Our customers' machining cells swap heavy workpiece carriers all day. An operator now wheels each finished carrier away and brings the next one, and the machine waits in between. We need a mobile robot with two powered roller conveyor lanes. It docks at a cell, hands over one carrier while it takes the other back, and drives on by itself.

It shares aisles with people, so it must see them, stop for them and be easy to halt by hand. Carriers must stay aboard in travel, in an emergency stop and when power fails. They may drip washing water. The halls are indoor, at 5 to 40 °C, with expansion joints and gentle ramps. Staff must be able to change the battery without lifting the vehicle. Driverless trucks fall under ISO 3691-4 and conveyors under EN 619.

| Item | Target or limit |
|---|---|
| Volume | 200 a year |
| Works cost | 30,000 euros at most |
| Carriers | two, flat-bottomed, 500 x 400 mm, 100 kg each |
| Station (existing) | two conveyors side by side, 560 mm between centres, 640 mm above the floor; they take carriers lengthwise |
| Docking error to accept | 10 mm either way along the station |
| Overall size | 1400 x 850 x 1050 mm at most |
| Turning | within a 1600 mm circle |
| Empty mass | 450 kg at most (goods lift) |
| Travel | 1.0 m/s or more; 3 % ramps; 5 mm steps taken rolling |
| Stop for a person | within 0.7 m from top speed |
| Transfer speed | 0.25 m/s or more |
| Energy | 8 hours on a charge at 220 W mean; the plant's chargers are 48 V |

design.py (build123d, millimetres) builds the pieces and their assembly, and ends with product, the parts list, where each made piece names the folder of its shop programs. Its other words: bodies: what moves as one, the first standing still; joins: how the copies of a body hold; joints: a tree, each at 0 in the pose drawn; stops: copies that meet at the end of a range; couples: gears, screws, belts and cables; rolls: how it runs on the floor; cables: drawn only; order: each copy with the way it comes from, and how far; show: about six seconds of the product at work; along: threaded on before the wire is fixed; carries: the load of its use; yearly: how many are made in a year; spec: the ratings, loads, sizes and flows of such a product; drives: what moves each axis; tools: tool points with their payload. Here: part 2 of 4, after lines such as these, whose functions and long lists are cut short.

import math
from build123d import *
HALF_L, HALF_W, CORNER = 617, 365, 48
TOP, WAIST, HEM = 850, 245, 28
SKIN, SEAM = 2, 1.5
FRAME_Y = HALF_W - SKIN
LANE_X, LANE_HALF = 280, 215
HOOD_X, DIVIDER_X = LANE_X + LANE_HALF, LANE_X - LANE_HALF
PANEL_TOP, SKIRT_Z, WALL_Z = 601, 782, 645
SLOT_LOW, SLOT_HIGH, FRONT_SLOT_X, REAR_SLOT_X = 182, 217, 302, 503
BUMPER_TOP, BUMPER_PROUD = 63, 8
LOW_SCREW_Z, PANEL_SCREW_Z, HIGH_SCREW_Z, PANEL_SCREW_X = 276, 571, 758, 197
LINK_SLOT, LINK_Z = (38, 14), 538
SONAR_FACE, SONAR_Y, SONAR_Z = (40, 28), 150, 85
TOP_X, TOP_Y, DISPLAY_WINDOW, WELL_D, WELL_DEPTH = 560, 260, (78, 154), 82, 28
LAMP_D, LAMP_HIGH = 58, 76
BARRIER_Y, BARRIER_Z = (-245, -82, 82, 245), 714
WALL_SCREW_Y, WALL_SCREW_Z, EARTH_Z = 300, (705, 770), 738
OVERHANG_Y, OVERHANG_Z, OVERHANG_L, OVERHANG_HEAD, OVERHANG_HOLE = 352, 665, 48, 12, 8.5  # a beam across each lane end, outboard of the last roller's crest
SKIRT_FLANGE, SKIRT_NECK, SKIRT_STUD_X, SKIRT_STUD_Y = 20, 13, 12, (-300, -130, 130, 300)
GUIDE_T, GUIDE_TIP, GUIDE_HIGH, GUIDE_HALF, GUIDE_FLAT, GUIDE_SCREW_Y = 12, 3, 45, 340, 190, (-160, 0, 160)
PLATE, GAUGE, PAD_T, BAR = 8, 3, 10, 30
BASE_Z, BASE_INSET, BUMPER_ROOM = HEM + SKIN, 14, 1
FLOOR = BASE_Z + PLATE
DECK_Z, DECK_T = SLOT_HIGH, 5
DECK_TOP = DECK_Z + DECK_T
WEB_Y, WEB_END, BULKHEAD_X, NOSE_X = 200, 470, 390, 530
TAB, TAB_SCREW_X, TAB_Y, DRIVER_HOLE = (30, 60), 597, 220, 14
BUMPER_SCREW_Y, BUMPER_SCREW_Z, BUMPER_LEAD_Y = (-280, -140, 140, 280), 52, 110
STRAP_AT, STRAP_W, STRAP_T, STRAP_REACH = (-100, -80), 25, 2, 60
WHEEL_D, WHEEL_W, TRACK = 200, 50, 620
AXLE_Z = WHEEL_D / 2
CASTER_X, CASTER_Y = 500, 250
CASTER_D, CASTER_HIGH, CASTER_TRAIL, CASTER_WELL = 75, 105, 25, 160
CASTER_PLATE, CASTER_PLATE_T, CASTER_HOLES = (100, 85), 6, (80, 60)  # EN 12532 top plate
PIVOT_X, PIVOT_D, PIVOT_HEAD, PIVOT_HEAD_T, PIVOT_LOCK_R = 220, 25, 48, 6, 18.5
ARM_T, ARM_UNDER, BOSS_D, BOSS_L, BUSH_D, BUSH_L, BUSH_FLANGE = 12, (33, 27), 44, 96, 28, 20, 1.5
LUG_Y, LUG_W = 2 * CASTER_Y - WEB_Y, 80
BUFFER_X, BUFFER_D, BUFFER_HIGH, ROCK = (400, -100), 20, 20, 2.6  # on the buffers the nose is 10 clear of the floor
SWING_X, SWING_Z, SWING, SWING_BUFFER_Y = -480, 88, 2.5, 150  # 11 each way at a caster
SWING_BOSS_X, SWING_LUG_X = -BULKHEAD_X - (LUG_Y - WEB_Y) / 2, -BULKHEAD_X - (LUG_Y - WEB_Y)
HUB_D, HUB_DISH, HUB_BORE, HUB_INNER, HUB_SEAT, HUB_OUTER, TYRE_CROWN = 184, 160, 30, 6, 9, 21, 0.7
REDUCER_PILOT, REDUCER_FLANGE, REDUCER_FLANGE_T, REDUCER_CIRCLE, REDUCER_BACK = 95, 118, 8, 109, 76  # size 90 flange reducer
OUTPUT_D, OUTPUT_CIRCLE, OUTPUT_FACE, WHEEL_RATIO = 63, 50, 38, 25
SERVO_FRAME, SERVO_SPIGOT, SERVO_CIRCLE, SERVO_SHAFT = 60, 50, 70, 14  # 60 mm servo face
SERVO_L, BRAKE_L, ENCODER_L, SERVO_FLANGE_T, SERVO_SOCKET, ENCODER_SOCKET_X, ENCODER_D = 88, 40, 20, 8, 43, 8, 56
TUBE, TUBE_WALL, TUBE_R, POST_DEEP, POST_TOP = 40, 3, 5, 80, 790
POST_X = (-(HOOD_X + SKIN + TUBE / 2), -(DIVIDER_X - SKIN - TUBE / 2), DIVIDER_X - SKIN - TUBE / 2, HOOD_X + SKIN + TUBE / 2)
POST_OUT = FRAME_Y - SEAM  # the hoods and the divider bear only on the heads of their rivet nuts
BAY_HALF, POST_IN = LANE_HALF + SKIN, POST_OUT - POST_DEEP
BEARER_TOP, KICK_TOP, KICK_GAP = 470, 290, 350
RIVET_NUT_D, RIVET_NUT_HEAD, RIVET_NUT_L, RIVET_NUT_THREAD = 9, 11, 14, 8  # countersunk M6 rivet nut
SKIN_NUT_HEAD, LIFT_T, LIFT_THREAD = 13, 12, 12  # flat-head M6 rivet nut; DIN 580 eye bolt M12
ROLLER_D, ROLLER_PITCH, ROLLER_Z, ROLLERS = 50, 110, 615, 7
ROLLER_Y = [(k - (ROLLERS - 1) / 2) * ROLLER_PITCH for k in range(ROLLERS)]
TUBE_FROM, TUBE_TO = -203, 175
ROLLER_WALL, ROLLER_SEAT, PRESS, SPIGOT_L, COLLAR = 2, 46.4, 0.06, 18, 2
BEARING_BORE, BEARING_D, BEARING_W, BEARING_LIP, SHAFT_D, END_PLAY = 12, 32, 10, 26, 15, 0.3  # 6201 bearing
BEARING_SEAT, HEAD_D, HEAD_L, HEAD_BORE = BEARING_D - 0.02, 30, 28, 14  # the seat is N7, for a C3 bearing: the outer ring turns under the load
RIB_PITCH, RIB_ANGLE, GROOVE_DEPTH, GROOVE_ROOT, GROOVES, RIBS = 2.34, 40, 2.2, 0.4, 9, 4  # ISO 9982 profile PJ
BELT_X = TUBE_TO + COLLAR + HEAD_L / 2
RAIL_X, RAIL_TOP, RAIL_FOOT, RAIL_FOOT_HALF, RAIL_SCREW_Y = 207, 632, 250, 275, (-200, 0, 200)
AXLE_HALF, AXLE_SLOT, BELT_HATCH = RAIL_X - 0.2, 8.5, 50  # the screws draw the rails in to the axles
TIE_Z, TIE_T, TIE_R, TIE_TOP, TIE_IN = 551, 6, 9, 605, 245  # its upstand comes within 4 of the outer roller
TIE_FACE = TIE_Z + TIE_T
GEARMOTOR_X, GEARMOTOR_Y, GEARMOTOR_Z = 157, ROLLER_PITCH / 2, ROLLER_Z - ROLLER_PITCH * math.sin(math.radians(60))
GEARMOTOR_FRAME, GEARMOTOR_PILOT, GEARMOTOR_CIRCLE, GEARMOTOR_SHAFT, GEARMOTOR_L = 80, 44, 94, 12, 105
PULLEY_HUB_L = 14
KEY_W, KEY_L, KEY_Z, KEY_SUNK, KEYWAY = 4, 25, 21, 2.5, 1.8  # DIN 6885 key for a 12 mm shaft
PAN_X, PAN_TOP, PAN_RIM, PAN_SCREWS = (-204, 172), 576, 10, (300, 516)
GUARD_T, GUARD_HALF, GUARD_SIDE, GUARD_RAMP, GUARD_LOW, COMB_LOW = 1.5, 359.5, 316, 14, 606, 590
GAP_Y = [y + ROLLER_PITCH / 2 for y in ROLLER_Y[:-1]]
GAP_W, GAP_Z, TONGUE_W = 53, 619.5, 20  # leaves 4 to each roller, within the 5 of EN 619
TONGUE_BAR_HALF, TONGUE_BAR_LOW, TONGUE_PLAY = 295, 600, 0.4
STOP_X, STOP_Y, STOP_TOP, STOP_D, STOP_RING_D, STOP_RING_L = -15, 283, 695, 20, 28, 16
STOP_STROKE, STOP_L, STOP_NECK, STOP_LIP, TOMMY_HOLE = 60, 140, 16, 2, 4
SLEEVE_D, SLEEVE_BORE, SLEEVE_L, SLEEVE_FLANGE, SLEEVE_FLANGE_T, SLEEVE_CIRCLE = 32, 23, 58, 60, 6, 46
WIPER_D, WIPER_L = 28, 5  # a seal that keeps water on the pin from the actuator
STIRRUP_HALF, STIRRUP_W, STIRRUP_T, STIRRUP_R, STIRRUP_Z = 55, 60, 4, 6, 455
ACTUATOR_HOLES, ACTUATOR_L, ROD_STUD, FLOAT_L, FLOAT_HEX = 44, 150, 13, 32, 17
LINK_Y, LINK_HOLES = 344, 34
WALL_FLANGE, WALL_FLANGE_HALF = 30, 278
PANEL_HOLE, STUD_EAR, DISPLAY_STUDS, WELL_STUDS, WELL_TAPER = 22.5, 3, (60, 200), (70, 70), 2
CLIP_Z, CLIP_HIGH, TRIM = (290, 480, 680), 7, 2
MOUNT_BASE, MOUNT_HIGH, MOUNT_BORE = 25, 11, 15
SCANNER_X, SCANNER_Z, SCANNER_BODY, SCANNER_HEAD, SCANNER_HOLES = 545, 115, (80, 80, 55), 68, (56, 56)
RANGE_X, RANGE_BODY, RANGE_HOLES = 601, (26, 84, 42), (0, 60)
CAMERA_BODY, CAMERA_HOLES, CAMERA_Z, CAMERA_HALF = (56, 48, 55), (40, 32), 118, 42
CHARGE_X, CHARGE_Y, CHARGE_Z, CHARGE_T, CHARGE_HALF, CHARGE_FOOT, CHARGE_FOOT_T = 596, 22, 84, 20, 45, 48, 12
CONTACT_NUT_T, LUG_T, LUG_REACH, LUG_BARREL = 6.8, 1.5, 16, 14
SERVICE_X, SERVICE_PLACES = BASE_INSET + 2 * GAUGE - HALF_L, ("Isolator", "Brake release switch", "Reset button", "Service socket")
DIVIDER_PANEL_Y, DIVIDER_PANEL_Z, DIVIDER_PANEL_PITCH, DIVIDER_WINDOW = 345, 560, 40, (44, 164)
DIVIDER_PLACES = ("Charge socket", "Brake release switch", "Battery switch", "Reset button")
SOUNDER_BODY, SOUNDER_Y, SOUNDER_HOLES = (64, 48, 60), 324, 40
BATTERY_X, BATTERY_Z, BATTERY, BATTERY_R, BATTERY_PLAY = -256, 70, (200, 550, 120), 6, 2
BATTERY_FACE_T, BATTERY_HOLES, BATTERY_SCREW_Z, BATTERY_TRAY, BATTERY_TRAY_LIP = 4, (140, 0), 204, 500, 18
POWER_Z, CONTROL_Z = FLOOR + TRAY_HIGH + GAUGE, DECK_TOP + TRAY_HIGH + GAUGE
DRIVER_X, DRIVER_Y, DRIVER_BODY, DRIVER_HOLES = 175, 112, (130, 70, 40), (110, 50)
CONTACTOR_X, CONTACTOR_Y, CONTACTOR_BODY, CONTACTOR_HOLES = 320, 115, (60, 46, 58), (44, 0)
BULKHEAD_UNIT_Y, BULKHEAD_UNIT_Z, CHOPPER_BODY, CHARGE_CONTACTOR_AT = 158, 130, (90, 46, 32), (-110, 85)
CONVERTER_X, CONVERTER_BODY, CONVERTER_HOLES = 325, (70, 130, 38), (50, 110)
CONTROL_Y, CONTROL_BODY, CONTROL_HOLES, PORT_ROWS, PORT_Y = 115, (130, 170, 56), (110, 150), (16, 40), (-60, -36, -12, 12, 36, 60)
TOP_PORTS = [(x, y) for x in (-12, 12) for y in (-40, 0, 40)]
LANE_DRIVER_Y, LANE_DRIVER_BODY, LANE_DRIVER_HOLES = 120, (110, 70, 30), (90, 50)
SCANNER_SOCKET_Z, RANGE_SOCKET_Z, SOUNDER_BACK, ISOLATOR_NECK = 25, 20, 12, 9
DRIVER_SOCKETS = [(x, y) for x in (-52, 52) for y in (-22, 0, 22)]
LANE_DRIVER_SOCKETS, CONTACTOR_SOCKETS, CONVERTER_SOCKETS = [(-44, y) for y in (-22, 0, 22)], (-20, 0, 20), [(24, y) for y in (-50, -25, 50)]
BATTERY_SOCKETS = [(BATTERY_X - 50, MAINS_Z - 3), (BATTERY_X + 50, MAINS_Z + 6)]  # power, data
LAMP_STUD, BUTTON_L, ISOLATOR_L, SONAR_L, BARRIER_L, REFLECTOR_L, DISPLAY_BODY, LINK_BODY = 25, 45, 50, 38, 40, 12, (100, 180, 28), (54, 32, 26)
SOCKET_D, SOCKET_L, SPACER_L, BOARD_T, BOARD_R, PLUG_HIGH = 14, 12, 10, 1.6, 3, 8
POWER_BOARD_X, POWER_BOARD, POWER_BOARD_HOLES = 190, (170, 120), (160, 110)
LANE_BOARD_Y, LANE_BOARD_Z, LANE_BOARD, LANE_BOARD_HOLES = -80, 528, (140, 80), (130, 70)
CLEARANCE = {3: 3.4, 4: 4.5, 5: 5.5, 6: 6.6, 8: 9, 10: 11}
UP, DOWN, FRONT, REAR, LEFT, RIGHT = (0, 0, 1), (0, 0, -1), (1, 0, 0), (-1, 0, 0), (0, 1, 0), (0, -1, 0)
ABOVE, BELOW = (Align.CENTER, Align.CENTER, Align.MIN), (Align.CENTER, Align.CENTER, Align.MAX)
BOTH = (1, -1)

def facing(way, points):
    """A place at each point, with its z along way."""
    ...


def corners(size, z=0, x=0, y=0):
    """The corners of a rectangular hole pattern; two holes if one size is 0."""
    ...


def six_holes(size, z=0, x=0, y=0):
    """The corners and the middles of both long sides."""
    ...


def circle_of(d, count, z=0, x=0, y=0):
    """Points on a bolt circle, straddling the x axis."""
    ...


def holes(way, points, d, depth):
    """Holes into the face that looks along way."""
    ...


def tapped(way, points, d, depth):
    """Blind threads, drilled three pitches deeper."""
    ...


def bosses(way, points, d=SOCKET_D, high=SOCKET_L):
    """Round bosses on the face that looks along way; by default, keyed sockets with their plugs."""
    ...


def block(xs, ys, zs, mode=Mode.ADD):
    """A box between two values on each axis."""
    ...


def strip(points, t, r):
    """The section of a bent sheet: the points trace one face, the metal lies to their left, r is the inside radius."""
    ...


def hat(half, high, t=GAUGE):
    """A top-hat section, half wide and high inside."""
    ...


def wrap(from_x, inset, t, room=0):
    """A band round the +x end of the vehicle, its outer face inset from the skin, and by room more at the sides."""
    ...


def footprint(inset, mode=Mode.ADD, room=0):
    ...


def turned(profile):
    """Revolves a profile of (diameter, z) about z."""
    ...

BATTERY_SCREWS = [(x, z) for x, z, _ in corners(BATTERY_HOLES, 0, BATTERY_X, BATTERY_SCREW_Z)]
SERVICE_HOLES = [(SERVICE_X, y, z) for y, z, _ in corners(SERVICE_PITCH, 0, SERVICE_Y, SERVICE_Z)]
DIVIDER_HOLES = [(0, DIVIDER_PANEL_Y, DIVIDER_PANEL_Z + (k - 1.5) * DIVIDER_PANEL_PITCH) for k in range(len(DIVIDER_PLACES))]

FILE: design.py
def make_motor_bracket():
    deep, half = RAIL_X - GEARMOTOR_X, ROLLER_PITCH / 2 + 5
    with BuildPart() as bracket:
        extrude(Plane.XZ * strip([(-half, deep), (-half, 0), (half, 0), (half, deep)], TIE_T, TIE_R), amount=GEARMOTOR_FRAME / 2 + 2, both=True)
        holes(DOWN, [(0, 0, 0)], GEARMOTOR_PILOT + 0.3, TIE_T)
        holes(DOWN, circle_of(GEARMOTOR_CIRCLE, 4), 5, TIE_T)
    return bracket.part


def make_stirrup():
    high = TIE_Z - STIRRUP_Z
    with BuildPart() as stirrup:
        extrude(Plane.XZ * strip([(-STIRRUP_HALF, high), (-STIRRUP_HALF, 0), (STIRRUP_HALF, 0), (STIRRUP_HALF, high)], STIRRUP_T, STIRRUP_R), amount=STIRRUP_W / 2, both=True)
        holes(DOWN, [(0, 0, 0)], 22.4, STIRRUP_T)
        holes(DOWN, corners((ACTUATOR_HOLES, ACTUATOR_HOLES)), 4, STIRRUP_T)
    return stirrup.part


def make_stop_sleeve():
    with BuildPart() as sleeve:
        Cylinder(SLEEVE_D / 2, SLEEVE_L, align=ABOVE)
        Cylinder(SLEEVE_D / 2, GAUGE, align=BELOW)  # pilot in the tie
        Cylinder(SLEEVE_FLANGE / 2, SLEEVE_FLANGE_T, align=ABOVE)
        Hole(SLEEVE_BORE / 2)
        holes(UP, [(0, 0, SLEEVE_L)], WIPER_D, WIPER_L)
        rims = sleeve.edges().filter_by(GeomType.CIRCLE).group_by(Axis.Z)
        chamfer(rims[0] + rims[-1], 0.5)
        holes(UP, circle_of(SLEEVE_CIRCLE, 4, SLEEVE_FLANGE_T), CLEARANCE[5], SLEEVE_FLANGE_T)
    return sleeve.part


STOP_SHANK, STOP_RING_Z = STOP_D - 0.06, STOP_L - STOP_LIP - STOP_RING_L


def make_stop_pin():
    """Screwed onto the floating joint, and guided by its bushes alone; the ring hides the hole for the tommy bar."""
    with BuildPart() as pin:
        turned([(0, 0), (STOP_SHANK, 0), (STOP_SHANK, STOP_RING_Z), (STOP_NECK, STOP_RING_Z), (STOP_NECK, STOP_L - STOP_LIP), (STOP_SHANK, STOP_L - STOP_LIP), (STOP_SHANK, STOP_L), (0, STOP_L)])
        rims = pin.edges().filter_by(GeomType.CIRCLE).group_by(Axis.Z)
        chamfer(rims[0] + rims[-1], 1)
        tapped(DOWN, [(0, 0, 0)], 8, 16)
        holes(LEFT, [(0, STOP_D / 2, STOP_RING_Z + STOP_RING_L / 2)], TOMMY_HOLE, STOP_D)
    return pin.part


def make_roller_tube():
    length = TUBE_TO - TUBE_FROM
    with BuildPart() as tube:
        Cylinder(ROLLER_D / 2, length, align=ABOVE)
        Hole(ROLLER_D / 2 - ROLLER_WALL)
        holes(DOWN, [(0, 0, 0)], ROLLER_SEAT, SPIGOT_L + 2)
        holes(UP, [(0, 0, length)], ROLLER_SEAT, SPIGOT_L + 2)
    return tube.part


def groove_places(middle):
    return [middle + (k - (GROOVES - 1) / 2) * RIB_PITCH for k in range(GROOVES)]


def groove_half(depth):
    """Half the width of a PJ groove, so far under the rim."""
    return GROOVE_ROOT / 2 + (GROOVE_DEPTH - depth) * math.tan(math.radians(RIB_ANGLE / 2))


def cut_grooves(middle):
    with BuildSketch(Plane.XZ) as grooves:
        with Locations(*[(HEAD_D / 2, z) for z in groove_places(middle)]):
            Polygon((0, -groove_half(0)), (0, groove_half(0)), (-GROOVE_DEPTH, GROOVE_ROOT / 2), (-GROOVE_DEPTH, -GROOVE_ROOT / 2), align=None)
    revolve(grooves.sketch, Axis.Z, mode=Mode.SUBTRACT)


def make_roller_end(head_l):
    """Pressed into the tube up to its collar, with a bearing in its inner end."""
    with BuildPart() as end:
        Cylinder((ROLLER_SEAT + PRESS) / 2, SPIGOT_L, align=BELOW)
        Cylinder(ROLLER_D / 2, COLLAR, align=ABOVE)
        if head_l:
            Cylinder(HEAD_D / 2, COLLAR + head_l, align=ABOVE)
            cut_grooves(COLLAR + head_l / 2)
        Hole((HEAD_BORE if head_l else BEARING_LIP) / 2)
        holes(DOWN, [(0, 0, -SPIGOT_L)], BEARING_LIP, BEARING_W + COLLAR)  # clears the inner ring
        holes(DOWN, [(0, 0, -SPIGOT_L)], BEARING_SEAT, BEARING_W)
        chamfer(end.edges().filter_by(GeomType.CIRCLE).group_by(Axis.Z)[0], 0.6)
    return end.part


def make_roller_cap():
    return make_roller_end(0)


def make_roller_head():
    return make_roller_end(HEAD_L)


AXLE_SHOULDERS, JOURNAL_D = (TUBE_FROM + SPIGOT_L + END_PLAY, TUBE_TO - SPIGOT_L - END_PLAY), BEARING_BORE - 0.01


def make_roller_axle():
    """Its journals are g6: the inner rings stand still, and slide on."""
    with BuildPart() as axle:
        Cylinder(JOURNAL_D / 2, 2 * AXLE_HALF)
        with Locations((0, 0, AXLE_SHOULDERS[0])):
            Cylinder(SHAFT_D / 2, AXLE_SHOULDERS[1] - AXLE_SHOULDERS[0], align=ABOVE)
        rims = axle.edges().filter_by(GeomType.CIRCLE).group_by(Axis.Z)
        chamfer(rims[0] + rims[-1], 0.5)
        tapped(UP, [(0, 0, AXLE_HALF)], 8, 16)
        tapped(DOWN, [(0, 0, -AXLE_HALF)], 8, 16)
    return axle.part


PULLEY_BORE = GEARMOTOR_SHAFT + 0.02


def make_pulley():
    with BuildPart() as pulley:
        Cylinder(HEAD_D / 2, HEAD_L, align=ABOVE)
        Cylinder(HEAD_D / 2, PULLEY_HUB_L, align=BELOW)
        cut_grooves(HEAD_L / 2)
        Hole(PULLEY_BORE / 2)
        chamfer(pulley.edges().filter_by(GeomType.CIRCLE).group_by(Axis.Z)[0], 0.5)
        block((0, GEARMOTOR_SHAFT / 2 + KEYWAY), (-KEY_W / 2, KEY_W / 2), (-PULLEY_HUB_L, HEAD_L), Mode.SUBTRACT)
        holes(FRONT, [(HEAD_D / 2, 0, -PULLEY_HUB_L / 2)], 5, HEAD_D / 2)
    return pulley.part


COMB_X, GUARD_TOP = TUBE_TO + COLLAR + 1, RAIL_TOP + 1 + GUARD_T


def make_guard_comb():
    """Reaches down between the rollers, and keeps fingers from the belts; its corners follow the guard's ramps."""
    half = FRAME_Y - TIE_T - 1
    with BuildPart() as comb:
        with BuildSketch(Plane.YZ.offset(COMB_X)) as outline:
            with Locations((0, GUARD_TOP)):
                Rectangle(2 * half, GUARD_TOP - COMB_LOW, align=(Align.CENTER, Align.MAX))
            chamfer(outline.vertices().group_by(Axis.Y)[-1], GUARD_RAMP - GUARD_HALF + half)
            with Locations(*[(y, COMB_LOW) for y in ROLLER_Y]):
                SlotCenterToCenter(2 * (ROLLER_Z - COMB_LOW), HEAD_D + 3, rotation=90, mode=Mode.SUBTRACT)
        extrude(amount=GUARD_T)
    return comb.part


def make_gap_plate():
    """Fills the gap between two rollers. One end is welded to the comb; its tongue lies in the idle rail, and is welded into the tongue bar."""
    with BuildPart() as plate:
        block((1 - RAIL_X, COMB_X), (-GAP_W / 2, GAP_W / 2), (0, GAUGE))
        block((-RAIL_X - 2 * GAUGE, 0), (-TONGUE_W / 2, TONGUE_W / 2), (0, GAUGE))
    return plate.part


def make_stop_plate():
    """A gap plate that passes a stop pin and its ring."""
    with BuildPart() as plate:
        add(make_gap_plate())
        holes(UP, [(STOP_X, STOP_Y - GAP_Y[-1], GAUGE)], STOP_RING_D + 1, GAUGE)
    return plate.part


def make_tongue_bar():
    """Lies outside the idle rail, and holds the gap plates down: the inner five axle screws clamp it, as they do the belt guard."""
    with BuildPart() as bar:
        with BuildSketch(Plane.YZ.offset(-RAIL_X - GAUGE)):
            with Locations((0, RAIL_TOP)):
                RectangleRounded(2 * TONGUE_BAR_HALF, RAIL_TOP - TONGUE_BAR_LOW, 3, align=(Align.CENTER, Align.MAX))
            with Locations(*[(y, GAP_Z + GAUGE) for y in GAP_Y]):
                Rectangle(TONGUE_W + TONGUE_PLAY, GAUGE + TONGUE_PLAY, align=(Align.CENTER, Align.MAX), mode=Mode.SUBTRACT)
            with Locations(*[(y, TONGUE_BAR_LOW) for y in ROLLER_Y[1:-1]]):
                SlotCenterToCenter(2 * (ROLLER_Z - TONGUE_BAR_LOW), CLEARANCE[8], rotation=90, mode=Mode.SUBTRACT)
        extrude(amount=-GAUGE)
    return bar.part


def make_belt_guard():
    """Lies 5.5 under a carrier, and has a ramp at each end for one that comes in low."""
    inner, outer = COMB_X + GUARD_T, RAIL_X + GAUGE + GUARD_T
    lip = [(GUARD_HALF, GUARD_LOW), (GUARD_HALF, GUARD_TOP - GUARD_RAMP), (GUARD_HALF - GUARD_RAMP, GUARD_TOP)]
    with BuildPart() as guard:
        extrude(Plane.XZ * strip([(outer, GUARD_LOW), (outer, GUARD_TOP), (inner, GUARD_TOP)], GUARD_T, 1), amount=GUARD_SIDE, both=True)
        lips = strip([*lip, *[(-y, z) for y, z in reversed(lip)]], GUARD_T, 1)
        extrude(Plane.YZ.offset(inner) * lips, amount=RAIL_X - 1 - inner, dir=FRONT)
        with BuildSketch(Plane.YZ.offset(outer)):  # the inner five axle screws clamp it
            with Locations(*[(y, GUARD_LOW) for y in ROLLER_Y[1:-1]]):
                SlotCenterToCenter(2 * (ROLLER_Z - GUARD_LOW), CLEARANCE[8], rotation=90)
        extrude(amount=-GUARD_T, mode=Mode.SUBTRACT)
    return guard.part


def make_drip_pan():
    """Roofs the lane's board and motor, and its rims lead drips to the ends; its feet stand on the ties, either side of a stop."""
    half, high = TIE_IN - 2 * GAUGE, PAN_TOP - GUARD_T - TIE_FACE
    rim = high + GUARD_T + PAN_RIM
    with BuildPart() as pan:
        extrude(Plane.YZ.offset(PAN_X[0] + 5) * hat(half, high, GUARD_T), amount=PAN_X[1] - PAN_X[0] - 10, dir=FRONT)
        extrude(Plane.XZ * strip([(PAN_X[0], rim), (PAN_X[0], high), (PAN_X[1], high), (PAN_X[1], rim)], GUARD_T, 1), amount=half - 15, both=True)
        holes(UP, [(STOP_X, s * STOP_Y, GUARD_T) for s in BOTH], SLEEVE_FLANGE + 6, GUARD_T)
        holes(UP, corners(PAN_SCREWS, GUARD_T), CLEARANCE[6], GUARD_T)
    return pan.part


# Upper skin

def make_wall():
    """Its lane face is x = 0. Between the posts a flange backs the guide strip."""
    top = SKIRT_Z - SEAM
    with BuildPart() as wall:
        extrude(Plane.XZ * strip([(0, top), (0, WALL_Z), (WALL_FLANGE, WALL_Z)], SKIN, SKIN), amount=WALL_FLANGE_HALF, both=True)
        for s in BOTH:
            block((0, SKIN), (s * WALL_FLANGE_HALF, s * POST_OUT), (WALL_Z, top))
            block((0, SKIN), (s * WALL_FLANGE_HALF, s * (WALL_FLANGE_HALF + 3)), (WALL_Z, WALL_Z + 3 * SKIN), Mode.SUBTRACT)  # bend relief
        holes(REAR, [(0, y, BARRIER_Z) for y in BARRIER_Y], 12.5, SKIN)
        holes(REAR, [(0, s * WALL_SCREW_Y, z) for s in BOTH for z in WALL_SCREW_Z], 7.5, SKIN)
        holes(REAR, [(0, 0, EARTH_Z)], CLEARANCE[6], SKIN)
        holes(REAR, [(0, y, WALL_Z + GUIDE_HIGH / 2) for y in GUIDE_SCREW_Y], CLEARANCE[6], SKIN)
    return wall.part


def make_hood_wall():
    return make_wall()


def make_divider_wall():
    with BuildPart() as wall:
        add(make_wall())
        holes(REAR, [(0, s * OVERHANG_Y, OVERHANG_Z) for s in BOTH], CLEARANCE[8], SKIN)
    return wall.part


SKIRT_STUDS = [(HOOD_X + SKIRT_STUD_X, y, 0) for y in SKIRT_STUD_Y]


def make_hood_skirt():
    """Carries a lane wall on up to the hood's top, above a seam, and comes off with the hood. Its flange is cut back for the display."""
    under = TOP - SKIN
    with BuildPart() as skirt:
        extrude(Plane.XZ * strip([(HOOD_X + SKIRT_FLANGE, under), (HOOD_X, under), (HOOD_X, SKIRT_Z)], SKIN, SKIN), amount=POST_OUT, both=True)
        block((HOOD_X + SKIRT_NECK, TOP_X), (-DISPLAY_BODY[1] / 2 - 5, DISPLAY_BODY[1] / 2 + 5), (SKIRT_Z, TOP), Mode.SUBTRACT)
        holes(UP, [(x, y, under) for x, y, _ in SKIRT_STUDS], 4.8, SKIN)
    return skirt.part


def make_guide_strip():
    """Its back is z = 0; both ends are flared to lead a carrier in."""
    half = [(GUIDE_HALF, 0), (GUIDE_HALF, GUIDE_TIP), (GUIDE_FLAT, GUIDE_T)]
    with BuildPart() as guide:
        with BuildSketch(Plane.XZ):
            Polygon(*half, *[(-x, z) for x, z in reversed(half)], align=None)
        extrude(amount=GUIDE_HIGH / 2, both=True)
        holes(DOWN, [(x, 0, 0) for x in GUIDE_SCREW_Y], 5, GUIDE_T)
    return guide.part


def make_hood():
    with BuildPart() as hood:
        extrude(Plane.XY.offset(WAIST + SEAM) * wrap(HOOD_X, 0, SKIN), amount=TOP - WAIST - SEAM, dir=UP)
        holes(LEFT, [(POST_X[3], HALF_W, z) for z in (LOW_SCREW_Z, HIGH_SCREW_Z)], 7.5, 2 * HALF_W)
    return hood.part


STUDS = corners(DISPLAY_STUDS, 0, TOP_X) + corners(WELL_STUDS, 0, TOP_X, TOP_Y)


def make_hood_top():
    with BuildPart() as top:
        with BuildSketch():
            with Locations((HOOD_X, 0)):
                Rectangle(HALF_L - HOOD_X, 2 * HALF_W, align=(Align.MIN, Align.CENTER))
            footprint(SKIN, Mode.INTERSECT)
            with Locations((TOP_X, 0)):
                RectangleRounded(DISPLAY_WINDOW[0] + 1, DISPLAY_WINDOW[1] + 1, 4.5, mode=Mode.SUBTRACT)
        extrude(amount=-SKIN)
        holes(UP, [(TOP_X, TOP_Y, 0)], WELL_D + 1, SKIN)
        holes(UP, [(TOP_X, -TOP_Y, 0)], PANEL_HOLE, SKIN)
        holes(UP, STUDS + SKIRT_STUDS, 4, SKIN)
    return top.part


def make_stop_well():
    """Sinks the stop button into the hood; z = 0 is the top's underside."""
    with BuildPart() as well:
        with BuildSketch():
            RectangleRounded(WELL_STUDS[0] + 18, WELL_STUDS[1] + 18, 9)
        extrude(amount=-STUD_EAR)
        turned([(0, SKIN), (WELL_D, SKIN), (WELL_D, -STUD_EAR), (WELL_D - WELL_TAPER, -WELL_DEPTH - GAUGE), (0, -WELL_DEPTH - GAUGE)])
        with Locations((0, 0, SKIN)):
            Cone((WELL_D - WELL_TAPER) / 2 - GAUGE, WELL_D / 2 - GAUGE, SKIN + WELL_DEPTH, align=BELOW, mode=Mode.SUBTRACT)
        fillet(well.edges().sort_by(Axis.Z)[0], 1.5 * GAUGE)
        fillet([e for e in well.edges() if e.is_closed and round(-e.center().Z, 1) in (STUD_EAR, WELL_DEPTH)], GAUGE / 2)
        holes(UP, [(0, 0, -WELL_DEPTH)], PANEL_HOLE, GAUGE)
        holes(UP, corners(WELL_STUDS), 4.8, STUD_EAR)
    return well.part


def make_divider_cover():
    low, flat = WAIST + SEAM, 2 * SKIN + 1
    with BuildPart() as cover:
        legs = strip([(HALF_W, low), (HALF_W, TOP), (-HALF_W, TOP), (-HALF_W, low)], SKIN, SKIN)
        extrude(Plane.YZ * legs, amount=DIVIDER_X - flat, both=True)
        skirts = strip([(DIVIDER_X, SKIRT_Z), (DIVIDER_X, TOP), (-DIVIDER_X, TOP), (-DIVIDER_X, SKIRT_Z)], SKIN, SKIN)
        extrude(Plane.XZ * skirts, amount=HALF_W - flat, both=True)
        for s in BOTH:
            block((-DIVIDER_X, DIVIDER_X), (s * FRAME_Y, s * HALF_W), (low, TOP - flat))
        holes(LEFT, [(x, HALF_W, z) for x in POST_X[1:3] for z in (LOW_SCREW_Z, HIGH_SCREW_Z)], 7.5, 2 * HALF_W)
        with BuildSketch(Plane.XZ.offset(-HALF_W)):  # the service panel's window, on the left side
            with Locations((0, DIVIDER_PANEL_Z)):
                RectangleRounded(*DIVIDER_WINDOW, 6)
        extrude(amount=SKIN, mode=Mode.SUBTRACT)
    return cover.part


PANEL_SCREWS = [(s * PANEL_SCREW_X, z) for s in BOTH for z in (LOW_SCREW_Z, PANEL_SCREW_Z)]


def make_side_panel():
    with BuildPart() as panel:
        with BuildSketch(Plane.XZ):
            with Locations((0, PANEL_TOP)):
                RectangleRounded(2 * (LANE_HALF - SEAM), PANEL_TOP - WAIST - SEAM, 1, align=(Align.CENTER, Align.MAX))
            with Locations((0, LINK_Z)):
                SlotOverall(*LINK_SLOT, mode=Mode.SUBTRACT)
            with Locations(*PANEL_SCREWS):
                Circle(7.5 / 2, mode=Mode.SUBTRACT)
        extrude(amount=SKIN / 2, both=True)
    return panel.part


# Bought parts: fasteners

def socket_in(top, key, depth):
    with BuildSketch(Plane.XY.offset(top)) as socket:
        RegularPolygon(key / 2, 6, major_radius=False)
    extrude(socket.sketch, amount=-depth, mode=Mode.SUBTRACT)


def shank(d, length):
    lead = min(0.12 * d, 0.6)
    return [(0, -length), (d - 2 * lead, -length), (d, lead - length), (d, 0)]


def make_cap_screw(d, length):
    head, key = {3: (5.5, 2.5), 4: (7, 3), 5: (8.5, 4), 6: (10, 5), 8: (13, 6), 10: (16, 8)}[d]
    with BuildPart() as screw:
        turned([*shank(d, length), (head, 0), (head, 0.9 * d), (0.9 * head, d), (0, d)])
        socket_in(d, key, 0.55 * d)
    return screw.part


def make_button_screw(d, length):
    head, high, key = {4: (7.6, 2.2, 2.5), 5: (9.5, 2.75, 3), 6: (10.5, 3.3, 4), 8: (14, 4.4, 5)}[d]
    with BuildPart() as screw:
        turned([*shank(d, length), (head, 0), (head, 0.15 * high), (0.9 * head, 0.4 * high), (0.45 * head, high), (0, high)])
        socket_in(high, key, 0.6 * high)
    return screw.part


def make_countersunk_screw(d, length):
    with BuildPart() as screw:
        turned([*shank(d, length)[:3], (d, -0.62 * d), (2.24 * d, 0), (0, 0)])
        socket_in(0, 2.5, 1.8)
    return screw.part


def make_hexagon_screw(d, length, across=13, high=5.3):
    with BuildPart() as screw:
        with BuildSketch():
            RegularPolygon(across / 2, 6, major_radius=False)
        extrude(amount=high)
        turned([*shank(d, length), (0, 0)])
    return screw.part


def make_set_screw(d, length):
    with BuildPart() as screw:
        turned([*shank(d, length), (0, 0)])
        socket_in(0, d / 2, 3)
    return screw.part


def make_nut(d, across, high):
    with BuildPart() as nut:
        with BuildSketch():
            RegularPolygon(across / 2, 6, major_radius=False)
            Circle(d / 2, mode=Mode.SUBTRACT)
        extrude(amount=high)
    return nut.part


def make_lock_nut(d, across, high, overall):
    with BuildPart() as nut:
        add(make_nut(d, across, high))
        turned([(d, high), (0.94 * across, high), (0.8 * across, overall), (d, overall)])
    return nut.part


def make_rivet_nut():
    """As set: its shank bulges behind the tube's wall."""
    thread_z, bulge = RIVET_NUT_THREAD - RIVET_NUT_L, [(RIVET_NUT_D, -TUBE_WALL - 1.6), (RIVET_NUT_HEAD, -TUBE_WALL - 1.6), (RIVET_NUT_HEAD, -TUBE_WALL), (RIVET_NUT_D, -TUBE_WALL)]
    with BuildPart() as nut:
        turned([(6, -RIVET_NUT_L), (RIVET_NUT_D, -RIVET_NUT_L), *bulge, (RIVET_NUT_D, (RIVET_NUT_D - RIVET_NUT_HEAD) / 2), (RIVET_NUT_HEAD, 0), (7, 0), (7, thread_z), (6, thread_z)])
    return nut.part


def make_skin_rivet_nut():
    """As set, with its flat head on the tube; z = 0 is the head's face."""
    wall, thread_z = -SEAM - TUBE_WALL, RIVET_NUT_THREAD - RIVET_NUT_L
    bulge = [(RIVET_NUT_D, wall - 1.6), (RIVET_NUT_HEAD, wall - 1.6), (RIVET_NUT_HEAD, wall), (RIVET_NUT_D, wall)]
    with BuildPart() as nut:
        turned([(6, -RIVET_NUT_L), (RIVET_NUT_D, -RIVET_NUT_L), *bulge, (RIVET_NUT_D, -SEAM), (SKIN_NUT_HEAD, -SEAM), (SKIN_NUT_HEAD, 0), (7, 0), (7, thread_z), (6, thread_z)])
    return nut.part


def make_key():
    with BuildPart() as key:
        with BuildSketch():
            SlotOverall(KEY_L, KEY_W)
        extrude(amount=KEY_W)
    return key.part


def make_ring(bore, d, high):
    """Washers, plain bushes, seals and bearing rings."""
    with BuildPart() as ring:
        Cylinder(d / 2, high, align=ABOVE)
        Hole(bore / 2)
    return ring.part


def make_rod(d, length):
    """Dowels, clinch studs and reflector discs."""
    with BuildPart() as rod:
        Cylinder(d / 2, length, align=ABOVE)
        chamfer(rod.edges().sort_by(Axis.Z)[-1], 0.5)
    return rod.part


def make_spacer():
    with BuildPart() as spacer:
        with BuildSketch():
            RegularPolygon(5.5 / 2, 6, major_radius=False)
        extrude(amount=SPACER_L)
        Cylinder(1.5, 6, align=BELOW)
        holes(UP, [(0, 0, SPACER_L)], 3, 7)
    return spacer.part


# Bought parts: running gear

def make_outer_ring():
    with BuildPart() as ring:
        turned([(19, 0.3), (27, 0.3), (27, 0), (BEARING_D, 0), (BEARING_D, BEARING_W), (27, BEARING_W), (27, BEARING_W - 0.3), (19, BEARING_W - 0.3)])
    return ring.part


def make_pivot_bush():
    with BuildPart() as bush:
        Cylinder(BUSH_D / 2, BUSH_L, align=BELOW)
        Cylinder(17.5, BUSH_FLANGE, align=ABOVE)
        Hole(PIVOT_D / 2 + 0.01)
    return bush.part


def make_buffer():
    with BuildPart() as buffer:
        Cylinder(BUFFER_D / 2, BUFFER_HIGH, align=ABOVE)
        Cylinder(4, PLATE, align=BELOW)
    return buffer.part


def make_caster_plate():
    """Each of its screws is reached from below with the fork swivelled away from it."""
    with BuildPart() as plate:
        with BuildSketch():
            RectangleRounded(*CASTER_PLATE, 8)
        extrude(amount=-CASTER_PLATE_T)
        Cylinder(35, 17, align=BELOW)
        holes(UP, [(0, 0, 0)], 32.2, 8)
        Hole(10.05)
        holes(UP, corners(CASTER_HOLES), CLEARANCE[8], CASTER_PLATE_T)
    return plate.part


CASTER_AXLE = (CASTER_TRAIL, 0, CASTER_D / 2 - CASTER_HIGH)


def make_caster_fork():
    with BuildPart() as fork:
        turned([(0, -26), (70, -26), (70, -17.05), (20, -17.05), (20, -7.95), (32, -7.95), (32, -2), (0, -2)])
        with BuildSketch(Plane.XZ):
            Polygon((-28, -25), (CASTER_TRAIL - 12, CASTER_AXLE[2] - 10), (CASTER_TRAIL + 16, CASTER_AXLE[2]), (32, -25), align=None)
            with Locations((CASTER_TRAIL, CASTER_AXLE[2])):
                Circle(17)
                Circle(7.55, mode=Mode.SUBTRACT)
        extrude(amount=10, both=True)
    return fork.part


def make_caster_wheels():
    half = [(15, 10.2), (CASTER_D - 4, 10.2), (CASTER_D, 12.2), (CASTER_D, 33), (CASTER_D - 4, 35), (50, 35), (46, 31), (20, 31), (20, 35), (0, 35)]
    with BuildPart() as wheels:
        turned([*half, *[(d, -z) for d, z in reversed(half)]])
    return wheels.part


HUB_PILOT = OUTPUT_D + 0.03


def make_wheel_hub():
    with BuildPart() as hub:
        Cylinder(HUB_D / 2, WHEEL_W, align=ABOVE)
        Hole(HUB_BORE / 2)
        holes(DOWN, [(0, 0, 0)], HUB_DISH, HUB_INNER)
        holes(DOWN, [(0, 0, 0)], HUB_PILOT, HUB_SEAT)
        holes(UP, [(0, 0, WHEEL_W)], HUB_DISH, WHEEL_W - HUB_OUTER)
        rims = hub.edges().filter_by(GeomType.CIRCLE)
        chamfer([e for e in rims if e.radius == HUB_DISH / 2 and not 1 < e.arc_center.Z < WHEEL_W - 1], 1)
        chamfer(hub.edges().filter_by(GeomType.CIRCLE).filter_by(lambda e: abs(e.radius - HUB_PILOT / 2) < 0.1).sort_by(Axis.Z)[0], 0.5)
        holes(UP, circle_of(OUTPUT_CIRCLE, 8, HUB_OUTER), CLEARANCE[6], HUB_OUTER)
    return hub.part


def make_tyre():
    """Cast and bonded onto the hub by the wheel's maker, and crowned."""
    edge = WHEEL_D - 2 * TYRE_CROWN
    with BuildPart() as tyre:
        turned([(HUB_D, 0), (edge - 3, 0), (edge, 1.5), (WHEEL_D, WHEEL_W / 2), (edge, WHEEL_W - 1.5), (edge - 3, WHEEL_W), (HUB_D, WHEEL_W)])
    return tyre.part


WHEEL_BEARINGS, WHEEL_BEARING = (-8, 10), (50, 80, 16)  # 6010 bearings

CLAMP_SCREW = (11.5, 4, -60)


def make_reducer_housing():
    """z = 0 is the face that bears on the rocker."""
    with BuildPart() as housing:
        Cylinder(REDUCER_FLANGE / 2, REDUCER_FLANGE_T, align=ABOVE)
        Cylinder(45, 32, align=ABOVE)
        Cylinder(REDUCER_PILOT / 2, 50, align=BELOW)
        with BuildSketch():
            RectangleRounded(SERVO_FRAME + 2, SERVO_FRAME + 2, 5)
        extrude(amount=-REDUCER_BACK)
        holes(UP, [(0, 0, 32)], WHEEL_BEARING[1], 40)
        holes(UP, [(0, 0, 32)], 72, 76)  # ring gear
        Hole(19)
        holes(LEFT, [(CLAMP_SCREW[0], SERVO_FRAME, CLAMP_SCREW[2])], 8, SERVO_FRAME)  # for the key to the collar
        holes(DOWN, [(0, 0, -REDUCER_BACK)], SERVO_SPIGOT + 0.03, 3.5)
        holes(DOWN, circle_of(SERVO_CIRCLE, 4, -REDUCER_BACK), 5, 11)
        holes(UP, circle_of(REDUCER_CIRCLE, 8, REDUCER_FLANGE_T), CLEARANCE[5], REDUCER_FLANGE_T)
    return housing.part


def make_reducer_output():
    """The second stage's planet carrier, with the wheel flange."""
    with BuildPart() as output:
        turned([(0, -16), (17, -16), (17, -40), (70, -40), (70, -10), (58, -10), (58, -8), (WHEEL_BEARING[0], -8), (WHEEL_BEARING[0], 26),
                (OUTPUT_D, 26), (OUTPUT_D, OUTPUT_FACE - 0.5), (OUTPUT_D - 1, OUTPUT_FACE), (0, OUTPUT_FACE)])
        holes(UP, circle_of(OUTPUT_CIRCLE, 8, OUTPUT_FACE), 6, 10)
    return output.part


def make_reducer_input():
    """The first sun, with the collar that clamps the motor's shaft."""
    with BuildPart() as sun:
        turned([(0, -47.5), (SERVO_SHAFT, -47.5), (SERVO_SHAFT, -70), (37, -70), (37, -44), (16, -44), (16, -18), (0, -18)])
        block((0, 19), (-0.5, 0.5), (-70, -50), Mode.SUBTRACT)
        holes(RIGHT, [CLAMP_SCREW], 7.5, 20)
        holes(LEFT, [CLAMP_SCREW], CLEARANCE[4], CLAMP_SCREW[1])
        holes(LEFT, [CLAMP_SCREW], 4, 20)
    return sun.part


SERVO_SOCKETS = (-30, -SERVO_L - BRAKE_L / 2, -SERVO_L - BRAKE_L - ENCODER_L / 2)


def make_servo_stator():
    with BuildPart() as stator:
        with BuildSketch():
            RectangleRounded(SERVO_FRAME, SERVO_FRAME, 4)
        extrude(amount=-SERVO_L)
        holes(DOWN, circle_of(SERVO_CIRCLE + 4, 4, -SERVO_L), 17, SERVO_L - SERVO_FLANGE_T)
        Cylinder(SERVO_SPIGOT / 2, 3, align=ABOVE)
        bosses(LEFT, [(0, 25, SERVO_SOCKETS[0])], high=SERVO_SOCKET - 25)
        holes(UP, [(0, 0, -18)], 33, 56)
        Hole(SERVO_SHAFT / 2 + 0.05)
        holes(UP, circle_of(SERVO_CIRCLE, 4), CLEARANCE[5], SERVO_FLANGE_T)
    return stator.part


def make_servo_rotor():
    with BuildPart() as rotor:
        turned([(0, -SERVO_L - BRAKE_L - 10), (SERVO_SHAFT, -SERVO_L - BRAKE_L - 10), (SERVO_SHAFT, -73.8), (32, -73.8), (32, -18.2), (SERVO_SHAFT, -18.2), (SERVO_SHAFT, 28), (0, 28)])
    return rotor.part


def make_servo_stage(d, start, length, socket_z, bore_depth, socket_x=0):
    """The brake or the encoder, on the motor's rear."""
    with BuildPart() as stage:
        with Locations((0, 0, -start)):
            Cylinder(d / 2, length, align=BELOW)
        bosses(LEFT, corners((2 * socket_x, 0), socket_z, 0, 20), high=SERVO_SOCKET - 20)
        holes(UP, [(0, 0, -start)], SERVO_SHAFT + 0.4, bore_depth)
    return stage.part


def make_gearmotor():
    with BuildPart() as motor:
        with BuildSketch():
            RectangleRounded(GEARMOTOR_FRAME, GEARMOTOR_FRAME, 5)
        extrude(amount=-50)
        holes(DOWN, circle_of(GEARMOTOR_CIRCLE + 6, 4, -50), 20, 42)
        Cylinder(37, GEARMOTOR_L, align=BELOW)
        Cylinder(GEARMOTOR_PILOT / 2, GAUGE, align=ABOVE)
        bosses(DOWN, [(0, 0, -GEARMOTOR_L)])
        holes(UP, [(0, 0, GAUGE)], GEARMOTOR_SHAFT + 0.1, 30)
        holes(UP, [(0, 0, -19.9)], 40.4, 10.2)
        holes(UP, circle_of(GEARMOTOR_CIRCLE, 4), CLEARANCE[5], 8)
    return motor.part


KEY_SEAT = Location(Plane((GEARMOTOR_SHAFT / 2 - KEY_SUNK, 0, KEY_Z), UP, FRONT))


def make_gearmotor_shaft():
    with BuildPart() as shaft:
        turned([(0, -30), (40, -30), (40, -20), (GEARMOTOR_SHAFT, -20), (GEARMOTOR_SHAFT, 42), (0, 42)])
        add(KEY_SEAT * make_key(), mode=Mode.SUBTRACT)
    return shaft.part


def make_belt():
    """Round two pulleys, one roller pitch apart."""
    rim, ribs = HEAD_D / 2, [(k - (RIBS - 1) / 2) * RIB_PITCH for k in range(RIBS)]
    flanks = [point for z in ribs for point in ((rim + 0.1, z - groove_half(-0.1)), (rim - 1.6, z - groove_half(1.6)), (rim - 1.6, z + groove_half(1.6)), (rim + 0.1, z + groove_half(-0.1)))]
    with BuildPart() as belt:
        with BuildLine() as path:
            Line((rim, 0), (rim, ROLLER_PITCH))
            CenterArc((0, ROLLER_PITCH), rim, 0, 180)
            Line((-rim, ROLLER_PITCH), (-rim, 0))
            CenterArc((0, 0), rim, 180, 180)
        with BuildSketch(Plane.XZ):
            Polygon(*flanks, (rim + 1.6, flanks[-1][1]), (rim + 1.6, flanks[0][1]), align=None)
        sweep(path=path.wire())
    return belt.part


ROD_SHOULDER = STOP_TOP - STOP_L - FLOAT_L - STIRRUP_Z


def make_actuator():
    with BuildPart() as actuator:
        with BuildSketch():
            RectangleRounded(ACTUATOR_HOLES + 12, ACTUATOR_HOLES + 12, 5)
        extrude(amount=-6)
        Cylinder(19, ACTUATOR_L, align=BELOW)
        Cylinder(11, GAUGE, align=ABOVE)
        bosses(DOWN, [(0, 0, -ACTUATOR_L)])
        holes(UP, [(0, 0, GAUGE)], 12.1, 30)
        block((-9.05, 9.05), (-9.05, 9.05), (-30 - STOP_STROKE, -20), Mode.SUBTRACT)  # the nut's track
        holes(UP, corners((ACTUATOR_HOLES, ACTUATOR_HOLES)), CLEARANCE[4], 6)
    return actuator.part


def make_actuator_rod():
    with BuildPart() as rod:
        turned([(0, -25), (12, -25), (12, ROD_SHOULDER), (8, ROD_SHOULDER), (8, ROD_SHOULDER + ROD_STUD), (0, ROD_SHOULDER + ROD_STUD)])
        block((-9, 9), (-9, 9), (-30, -20))
    return rod.part


def make_floating_joint():
    """Its stud shifts and tilts in its body, and takes up what the welded stirrup is out of line; drawn in one piece"""
    with BuildPart() as coupling:
        with BuildSketch():
            RegularPolygon(FLOAT_HEX / 2, 6, major_radius=False)
        extrude(amount=FLOAT_L - 8)
        Cylinder(6.5, FLOAT_L, align=ABOVE)
        Cylinder(4, FLOAT_L + ROD_STUD, align=ABOVE)
        holes(DOWN, [(0, 0, 0)], 8, ROD_STUD + 1)
    return coupling.part


# Bought parts: electrics

BUMPER_RAIL_T = 8


def make_bumper_rail():
    with BuildPart() as rail:
        extrude(Plane.XY.offset(HEM) * wrap(HOOD_X, BASE_INSET - BUMPER_RAIL_T, BUMPER_RAIL_T), amount=BUMPER_TOP - HEM, dir=UP)
        holes(REAR, [(HALF_L - BASE_INSET, y, BUMPER_SCREW_Z) for y in BUMPER_SCREW_Y], 5, BUMPER_RAIL_T)
    return rail.part


def make_bumper_strip():
    t = BUMPER_PROUD + BASE_INSET - BUMPER_RAIL_T
    with BuildPart() as rubber:
        extrude(Plane.XY.offset(HEM) * wrap(HOOD_X, -BUMPER_PROUD, t), amount=BUMPER_TOP - HEM, dir=UP)
        nose = rubber.edges().filter_by(lambda e: e.center().X > HALF_L + 1 or abs(e.center().Y) > HALF_W + 1 or e.length > 80 and e.geom_type == GeomType.CIRCLE)
        fillet([e for e in nose if e.length > BUMPER_TOP - HEM + 1], BUMPER_PROUD - 1)
        extrude(Plane.XY.offset(HEM + 8) * wrap(HOOD_X + 5, 3 - BUMPER_PROUD, t - 6), amount=BUMPER_TOP - HEM - 16, dir=UP, mode=Mode.SUBTRACT)
    return rubber.part


def make_case(size, pattern, sockets=(), fins=0):
    """A cased unit standing on z = 0, with M4 threads in its base; sockets are (way, points)."""
    with BuildPart() as case:
        with BuildSketch():
            RectangleRounded(size[0], size[1], 4)
        extrude(amount=size[2])
        if fins:
            with Locations((0, 0, size[2])):
                with GridLocations(7, 0, fins, 1):
                    Box(4, size[1], 8, align=BELOW, mode=Mode.SUBTRACT)
        for way, points in sockets:
            bosses(way, points)
        holes(DOWN, corners(pattern), 4, 7)
    return case.part


def make_scanner():
    with BuildPart() as scanner:
        add(make_case(SCANNER_BODY, SCANNER_HOLES, [(REAR, [(-SCANNER_BODY[0] / 2, 0, SCANNER_SOCKET_Z)])]))
        with Locations((0, 0, SCANNER_BODY[2])):
            Cylinder(SCANNER_HEAD / 2, SLOT_HIGH - 3 - SCANNER_Z - SCANNER_BODY[2], align=ABOVE)
    return scanner.part


def make_range_sensor():
    return make_case(RANGE_BODY, RANGE_HOLES, [((0, s, 0), [(0, s * RANGE_BODY[1] / 2, RANGE_SOCKET_Z)]) for s in BOTH])


def make_floor_camera():
    """Its base is uppermost in the vehicle."""
    with BuildPart() as camera:
        add(make_case(CAMERA_BODY, CAMERA_HOLES, [(DOWN, [(0, 0, 0)])]))
        bosses(UP, [(0, 0, CAMERA_BODY[2])], 46, 8)  # ring light
        bosses(UP, [(0, 0, CAMERA_BODY[2])], 22, 16)  # lens
    return camera.part


def make_optical_link():
    return make_case(LINK_BODY, (LINK_HOLES, 0), [(REAR, [(-LINK_BODY[0] / 2, 0, LINK_BODY[2] / 2)])])


def make_wheel_driver():
    return make_case(DRIVER_BODY, DRIVER_HOLES, [(UP, [(x, y, DRIVER_BODY[2]) for x, y in DRIVER_SOCKETS])], fins=11)


def make_lane_driver():
    return make_case(LANE_DRIVER_BODY, LANE_DRIVER_HOLES, [(UP, [(x, y, LANE_DRIVER_BODY[2]) for x, y in LANE_DRIVER_SOCKETS])], fins=9)


def make_contactor():
    return make_case(CONTACTOR_BODY, CONTACTOR_HOLES, [(UP, [(x, 0, CONTACTOR_BODY[2]) for x in CONTACTOR_SOCKETS])])


def make_brake_chopper():
    return make_case(CHOPPER_BODY, CONTACTOR_HOLES, [(UP, [(0, 0, CHOPPER_BODY[2])])])


def make_converter():
    return make_case(CONVERTER_BODY, CONVERTER_HOLES, [(UP, [(x, y, CONVERTER_BODY[2]) for x, y in CONVERTER_SOCKETS])], fins=4)


def control_sockets():
    return [((e, 0, 0), [(e * CONTROL_BODY[0] / 2, y, z) for y in PORT_Y for z in PORT_ROWS]) for e in BOTH]


def make_computer():
    return make_case(CONTROL_BODY, CONTROL_HOLES, control_sockets(), fins=15)


def make_safety_controller():
    return make_case(CONTROL_BODY, CONTROL_HOLES, [*control_sockets(), (UP, [(x, y, CONTROL_BODY[2]) for x, y in TOP_PORTS])])


def make_battery():
    """A slide-in pack; its face plate bears on the right web, and carries the handle and both plugs."""
    x, y, z = BATTERY
    face, grip = -WEB_Y - BATTERY_FACE_T, BATTERY_Z + 25
    with BuildPart() as battery:
        with BuildSketch(Plane.XZ.offset(WEB_Y)):
            with Locations((BATTERY_X, BATTERY_Z + z / 2)):
                RectangleRounded(x, z, BATTERY_R)
        extrude(amount=-y)
        block((BATTERY_X - x / 2, BATTERY_X + x / 2), (face, -WEB_Y), (BATTERY_Z, BATTERY_SCREW_Z + 10))
        block((BATTERY_X - 65, BATTERY_X + 65), (face - 46, face), (grip, grip + 14))
        block((BATTERY_X - 53, BATTERY_X + 53), (face - 32, face), (grip, grip + 14), Mode.SUBTRACT)
        for (at, high), d in zip(BATTERY_SOCKETS, (24, SOCKET_D)):
            bosses(RIGHT, [(at, face, high)], d)
        holes(RIGHT, [(at, face, high) for at, high in BATTERY_SCREWS], CLEARANCE[6], BATTERY_FACE_T)
    return battery.part


def make_sounder():
    """z = 0 is its foot; it speaks toward -y."""
    with BuildPart() as sounder:
        block((-SOUNDER_BODY[2] / 2, SOUNDER_BODY[2] / 2), (SOUNDER_BACK - SOUNDER_BODY[1], SOUNDER_BACK), (0, SOUNDER_BODY[0]))
        holes(RIGHT, [(0, SOUNDER_BACK - SOUNDER_BODY[1], SOUNDER_BODY[0] / 2)], 50, 5)
        holes(DOWN, corners((SOUNDER_HOLES, 0)), 4, 10)
    return sounder.part


def make_panel_unit(profile, barrel, length):
    """A round unit that a nut holds in a panel: profile is what stands before the panel."""
    with BuildPart() as unit:
        turned([(0, -length), (barrel, -length), (barrel, 0), *profile])
    return unit.part


def make_lamp():
    foot = LAMP_D - 8
    return make_panel_unit([(foot, 0), (foot, 22), (LAMP_D, 27), (LAMP_D, 50), (LAMP_D - 4, LAMP_HIGH - 3), (LAMP_D - 10, LAMP_HIGH), (0, LAMP_HIGH)], 22, LAMP_STUD)


def make_stop_button():
    return make_panel_unit([(30, 0), (30, 12), (18, 12), (18, 20), (40, 22), (40, 30), (32, 34), (0, 35)], 22, BUTTON_L)


def make_isolator():
    """Its neck comes through the panel from behind, and takes the key."""
    with BuildPart() as isolator:
        turned([(0, -ISOLATOR_L), (44, -ISOLATOR_L), (44, -GAUGE), (22, -GAUGE), (22, ISOLATOR_NECK), (0, ISOLATOR_NECK)])
        block((-9, 9), (-3, 3), (ISOLATOR_NECK, ISOLATOR_NECK + 9))
    return isolator.part


def make_reset_button():
    return make_panel_unit([(30, 0), (30, 9), (23, 9), (23, 11), (0, 11)], 22, BUTTON_L)


def make_key_switch():
    with BuildPart() as switch:
        add(make_panel_unit([(30, 0), (30, 9), (0, 9)], 22, BUTTON_L))
        block((-9, 9), (-1.5, 1.5), (9, 18))  # key
    return switch.part


def make_service_socket():
    return make_panel_unit([(30, 0), (30, 3), (26, 3), (26, 11), (0, 11)], 22, BUTTON_L)


def make_barrier(length):
    return make_panel_unit([(20, 0), (20, 2), (18, 3), (0, 3)], 12, length)


def make_overhang_barrier():
    return make_panel_unit([(OVERHANG_HEAD, 0), (OVERHANG_HEAD, 1), (OVERHANG_HEAD - 2, 2), (0, 2)], 8, OVERHANG_L)


def make_sonar():
    with BuildPart() as sonar:
        with BuildSketch():
            RectangleRounded(*SONAR_FACE, 4)
        extrude(amount=2)
        Cylinder(11, SONAR_L, align=BELOW)
    return sonar.part


def make_display():
    with BuildPart() as display:
        Box(*DISPLAY_BODY, align=BELOW)
        Box(DISPLAY_STUDS[0] + 20, DISPLAY_STUDS[1] + 16, STUD_EAR, align=BELOW)
        with BuildSketch():
            RectangleRounded(*DISPLAY_WINDOW, 4)
        extrude(amount=SKIN)
        bosses(DOWN, [(0, 0, -DISPLAY_BODY[2])])
        holes(UP, corners(DISPLAY_STUDS), 4.8, STUD_EAR)
    return display.part


def make_grommet(hole, bore, wall):
    with BuildPart() as grommet:
        turned([(bore, -2), (hole + 3, -2), (hole + 3, 0), (hole, 0), (hole, wall), (hole + 3, wall), (hole + 3, wall + 2), (bore, wall + 2)])
    return grommet.part


def make_edge_trim(size):
    """Lines a riser or a hatch in the deck."""
    with BuildPart() as trim:
        for out, z, high in ((0, 0, DECK_T), (TRIM / 2, -TRIM, TRIM), (TRIM / 2, DECK_T, TRIM)):
            with BuildSketch(Plane.XY.offset(z)):
                RectangleRounded(size[0] + 2 * out, size[1] + 2 * out, 12 + out)
                RectangleRounded(size[0] - 2 * TRIM, size[1] - 2 * TRIM, 12 - TRIM, mode=Mode.SUBTRACT)
            extrude(amount=high)
    return trim.part


def make_tie_mount():
    """With its tie, round a bundle that runs along x."""
    with BuildPart() as mount:
        Box(MOUNT_BASE, MOUNT_BASE, 2, align=ABOVE)
        Box(10, 10, MOUNT_HIGH - MOUNT_BORE / 2, align=ABOVE)
        with BuildSketch(Plane.YZ):
            with Locations((0, MOUNT_HIGH)):
                Circle(MOUNT_BORE / 2 + 1.2)
                Circle(MOUNT_BORE / 2, mode=Mode.SUBTRACT)
        extrude(amount=2.4, both=True)
    return mount.part


def make_earthing_strap():
    """Its eye lies under the base plate at z = 0, and its tail trails on the floor."""
    with BuildPart() as strap:
        line = [(-STRAP_REACH - 15, -BASE_Z), (-STRAP_REACH, -BASE_Z), (-15, -STRAP_T), (12, -STRAP_T)]
        extrude(Plane.XZ * strip(line, STRAP_T, 15), amount=STRAP_W / 2, both=True)
        holes(UP, [(0, 0, 0)], CLEARANCE[5], STRAP_T)
    return strap.part


def make_cable_clip():
    with BuildPart() as clip:
        Box(20, 20, 2, align=ABOVE)
        Box(8, 9, CLIP_HIGH + 4.5, align=ABOVE)
        holes(FRONT, [(4, 0, CLIP_HIGH)], 5.4, 8)
    return clip.part


def make_cable_lug():
    with BuildPart() as lug:
        with BuildSketch():
            SlotCenterPoint((0, LUG_REACH / 2), (0, LUG_REACH), 14)
            Circle(8.4 / 2, mode=Mode.SUBTRACT)
        extrude(amount=LUG_T)
        bosses(UP, [(0, LUG_REACH, 0)], 9, LUG_BARREL)
    return lug.part


# Where each copy stands

def within(outers, inners):
    return [outer * inner for outer in outers for inner in inners]


def plane(origin, x_dir, z_dir):
    return Location(Plane(origin, x_dir, z_dir))


HOME = [Location()]
ENDS = [Location(), Rot(0, 0, 180)]
LANES = [Pos(-LANE_X, 0, 0), Pos(LANE_X, 0, 0)]
ROCKERS = [Pos(0, s * CASTER_Y, AXLE_Z) for s in BOTH]
REDUCERS = [plane((0, s * (CASTER_Y + ARM_T / 2), AXLE_Z), (-s, 0, 0), (0, s, 0)) for s in BOTH]
SERVOS = within(REDUCERS, [Pos(0, 0, -REDUCER_BACK)])
WHEELS = within(REDUCERS, [Pos(0, 0, OUTPUT_FACE - HUB_SEAT)])
PIVOTS = [plane((PIVOT_X, s * (LUG_Y + PLATE), AXLE_Z), (-s, 0, 0), (0, s, 0)) for s in BOTH]
SWING_PIVOT = plane((SWING_LUG_X - PLATE, 0, SWING_Z), RIGHT, REAR)
BOSSES = [*(plane((PIVOT_X, s * CASTER_Y, AXLE_Z), (-s, 0, 0), (0, s, 0)) for s in BOTH), plane((SWING_BOSS_X, 0, SWING_Z), LEFT, FRONT)]
CASTERS = [Pos(e * CASTER_X, s * CASTER_Y, CASTER_HIGH) for e in BOTH for s in BOTH]
ROLLS = within(LANES, [plane((0, y, ROLLER_Z), LEFT, FRONT) for y in ROLLER_Y])
ROLLER_BEARINGS = within(ROLLS, [Pos(0, 0, TUBE_FROM + SPIGOT_L - BEARING_W), Pos(0, 0, TUBE_TO - SPIGOT_L)])
GEARMOTORS = within(LANES, [plane((GEARMOTOR_X, GEARMOTOR_Y, GEARMOTOR_Z), LEFT, FRONT)])
PULLEYS = within(GEARMOTORS, [Pos(0, 0, BELT_X - HEAD_L / 2 - GEARMOTOR_X)])
STOPS = within(LANES, [Pos(STOP_X, s * STOP_Y, 0) for s in BOTH])
ACTUATORS = within(STOPS, [Pos(0, 0, STIRRUP_Z)])
SLEEVES = within(STOPS, [Pos(0, 0, TIE_FACE)])
WALLS = within(LANES, [Pos(-LANE_HALF, 0, 0) * ENDS[1], Pos(LANE_HALF, 0, 0)])
TOPS = within(ENDS, [Pos(0, 0, TOP)])
BOARDS = [Pos(POWER_BOARD_X, 0, POWER_Z + SPACER_L), *within(LANES, [plane((SPACER_L - RAIL_X, LANE_BOARD_Y, LANE_BOARD_Z), LEFT, FRONT)])]
BOARD_HOLES = [board * Pos(point) for board, pattern in zip(BOARDS, (POWER_BOARD_HOLES, LANE_BOARD_HOLES, LANE_BOARD_HOLES)) for point in six_holes(pattern)]
SONARS = [plane((e * HALF_L, SONAR_Y, SONAR_Z), LEFT, (e, 0, 0)) for e in BOTH]
SERVICE = facing(REAR, SERVICE_HOLES) + [plane(point, FRONT, LEFT) for point in DIVIDER_HOLES]
SWITCHES = list(zip(SERVICE_PLACES + DIVIDER_PLACES, SERVICE))
CHOPPERS = [plane((BULKHEAD_X, BULKHEAD_UNIT_Y, BULKHEAD_UNIT_Z), UP, FRONT)]
CHARGE_CONTACTORS = [plane((*CHARGE_CONTACTOR_AT, FLOOR), LEFT, UP)]
TABS = within(ENDS, [Pos(0, s * TAB_Y, DECK_TOP) for s in BOTH])
LAMPS = within(TOPS, [Pos(TOP_X, -TOP_Y, 0)])
BUTTONS = within(TOPS, [Pos(TOP_X, TOP_Y, -SKIN - WELL_DEPTH)])
BARRIERS = facing(REAR, [(0, y, BARRIER_Z) for y in BARRIER_Y])
OVERHANGS = facing(REAR, [(0, s * OVERHANG_Y, OVERHANG_Z) for s in BOTH])
CONTACTS = facing(REAR, [(-CHARGE_X, s * CHARGE_Y, CHARGE_Z) for s in BOTH])
TERMINALS = [plane((CHARGE_T - CHARGE_X, s * CHARGE_Y, CHARGE_Z), LEFT, FRONT) for s in BOTH]
RAIL_SEATS = within(LANES, facing(UP, [(e * (BAY_HALF + TUBE / 2), y, BEARER_TOP) for e in BOTH for y in RAIL_SCREW_Y]))
WALL_SEATS = within(WALLS, facing(REAR, [(SKIN, s * WALL_SCREW_Y, z) for s in BOTH for z in WALL_SCREW_Z]))
POST_SCREWS = [(x, z) for x in POST_X for z in (LOW_SCREW_Z, HIGH_SCREW_Z)]
AXLE_ENDS = [plane((e * (RAIL_X + GAUGE + under * (y in ROLLER_Y[1:-1])), y, ROLLER_Z), UP, (e, 0, 0)) for y in ROLLER_Y for e, under in ((-1, GAUGE), (1, GUARD_T))]
DIVIDER_GAP = POST_X[2] - TUBE / 2
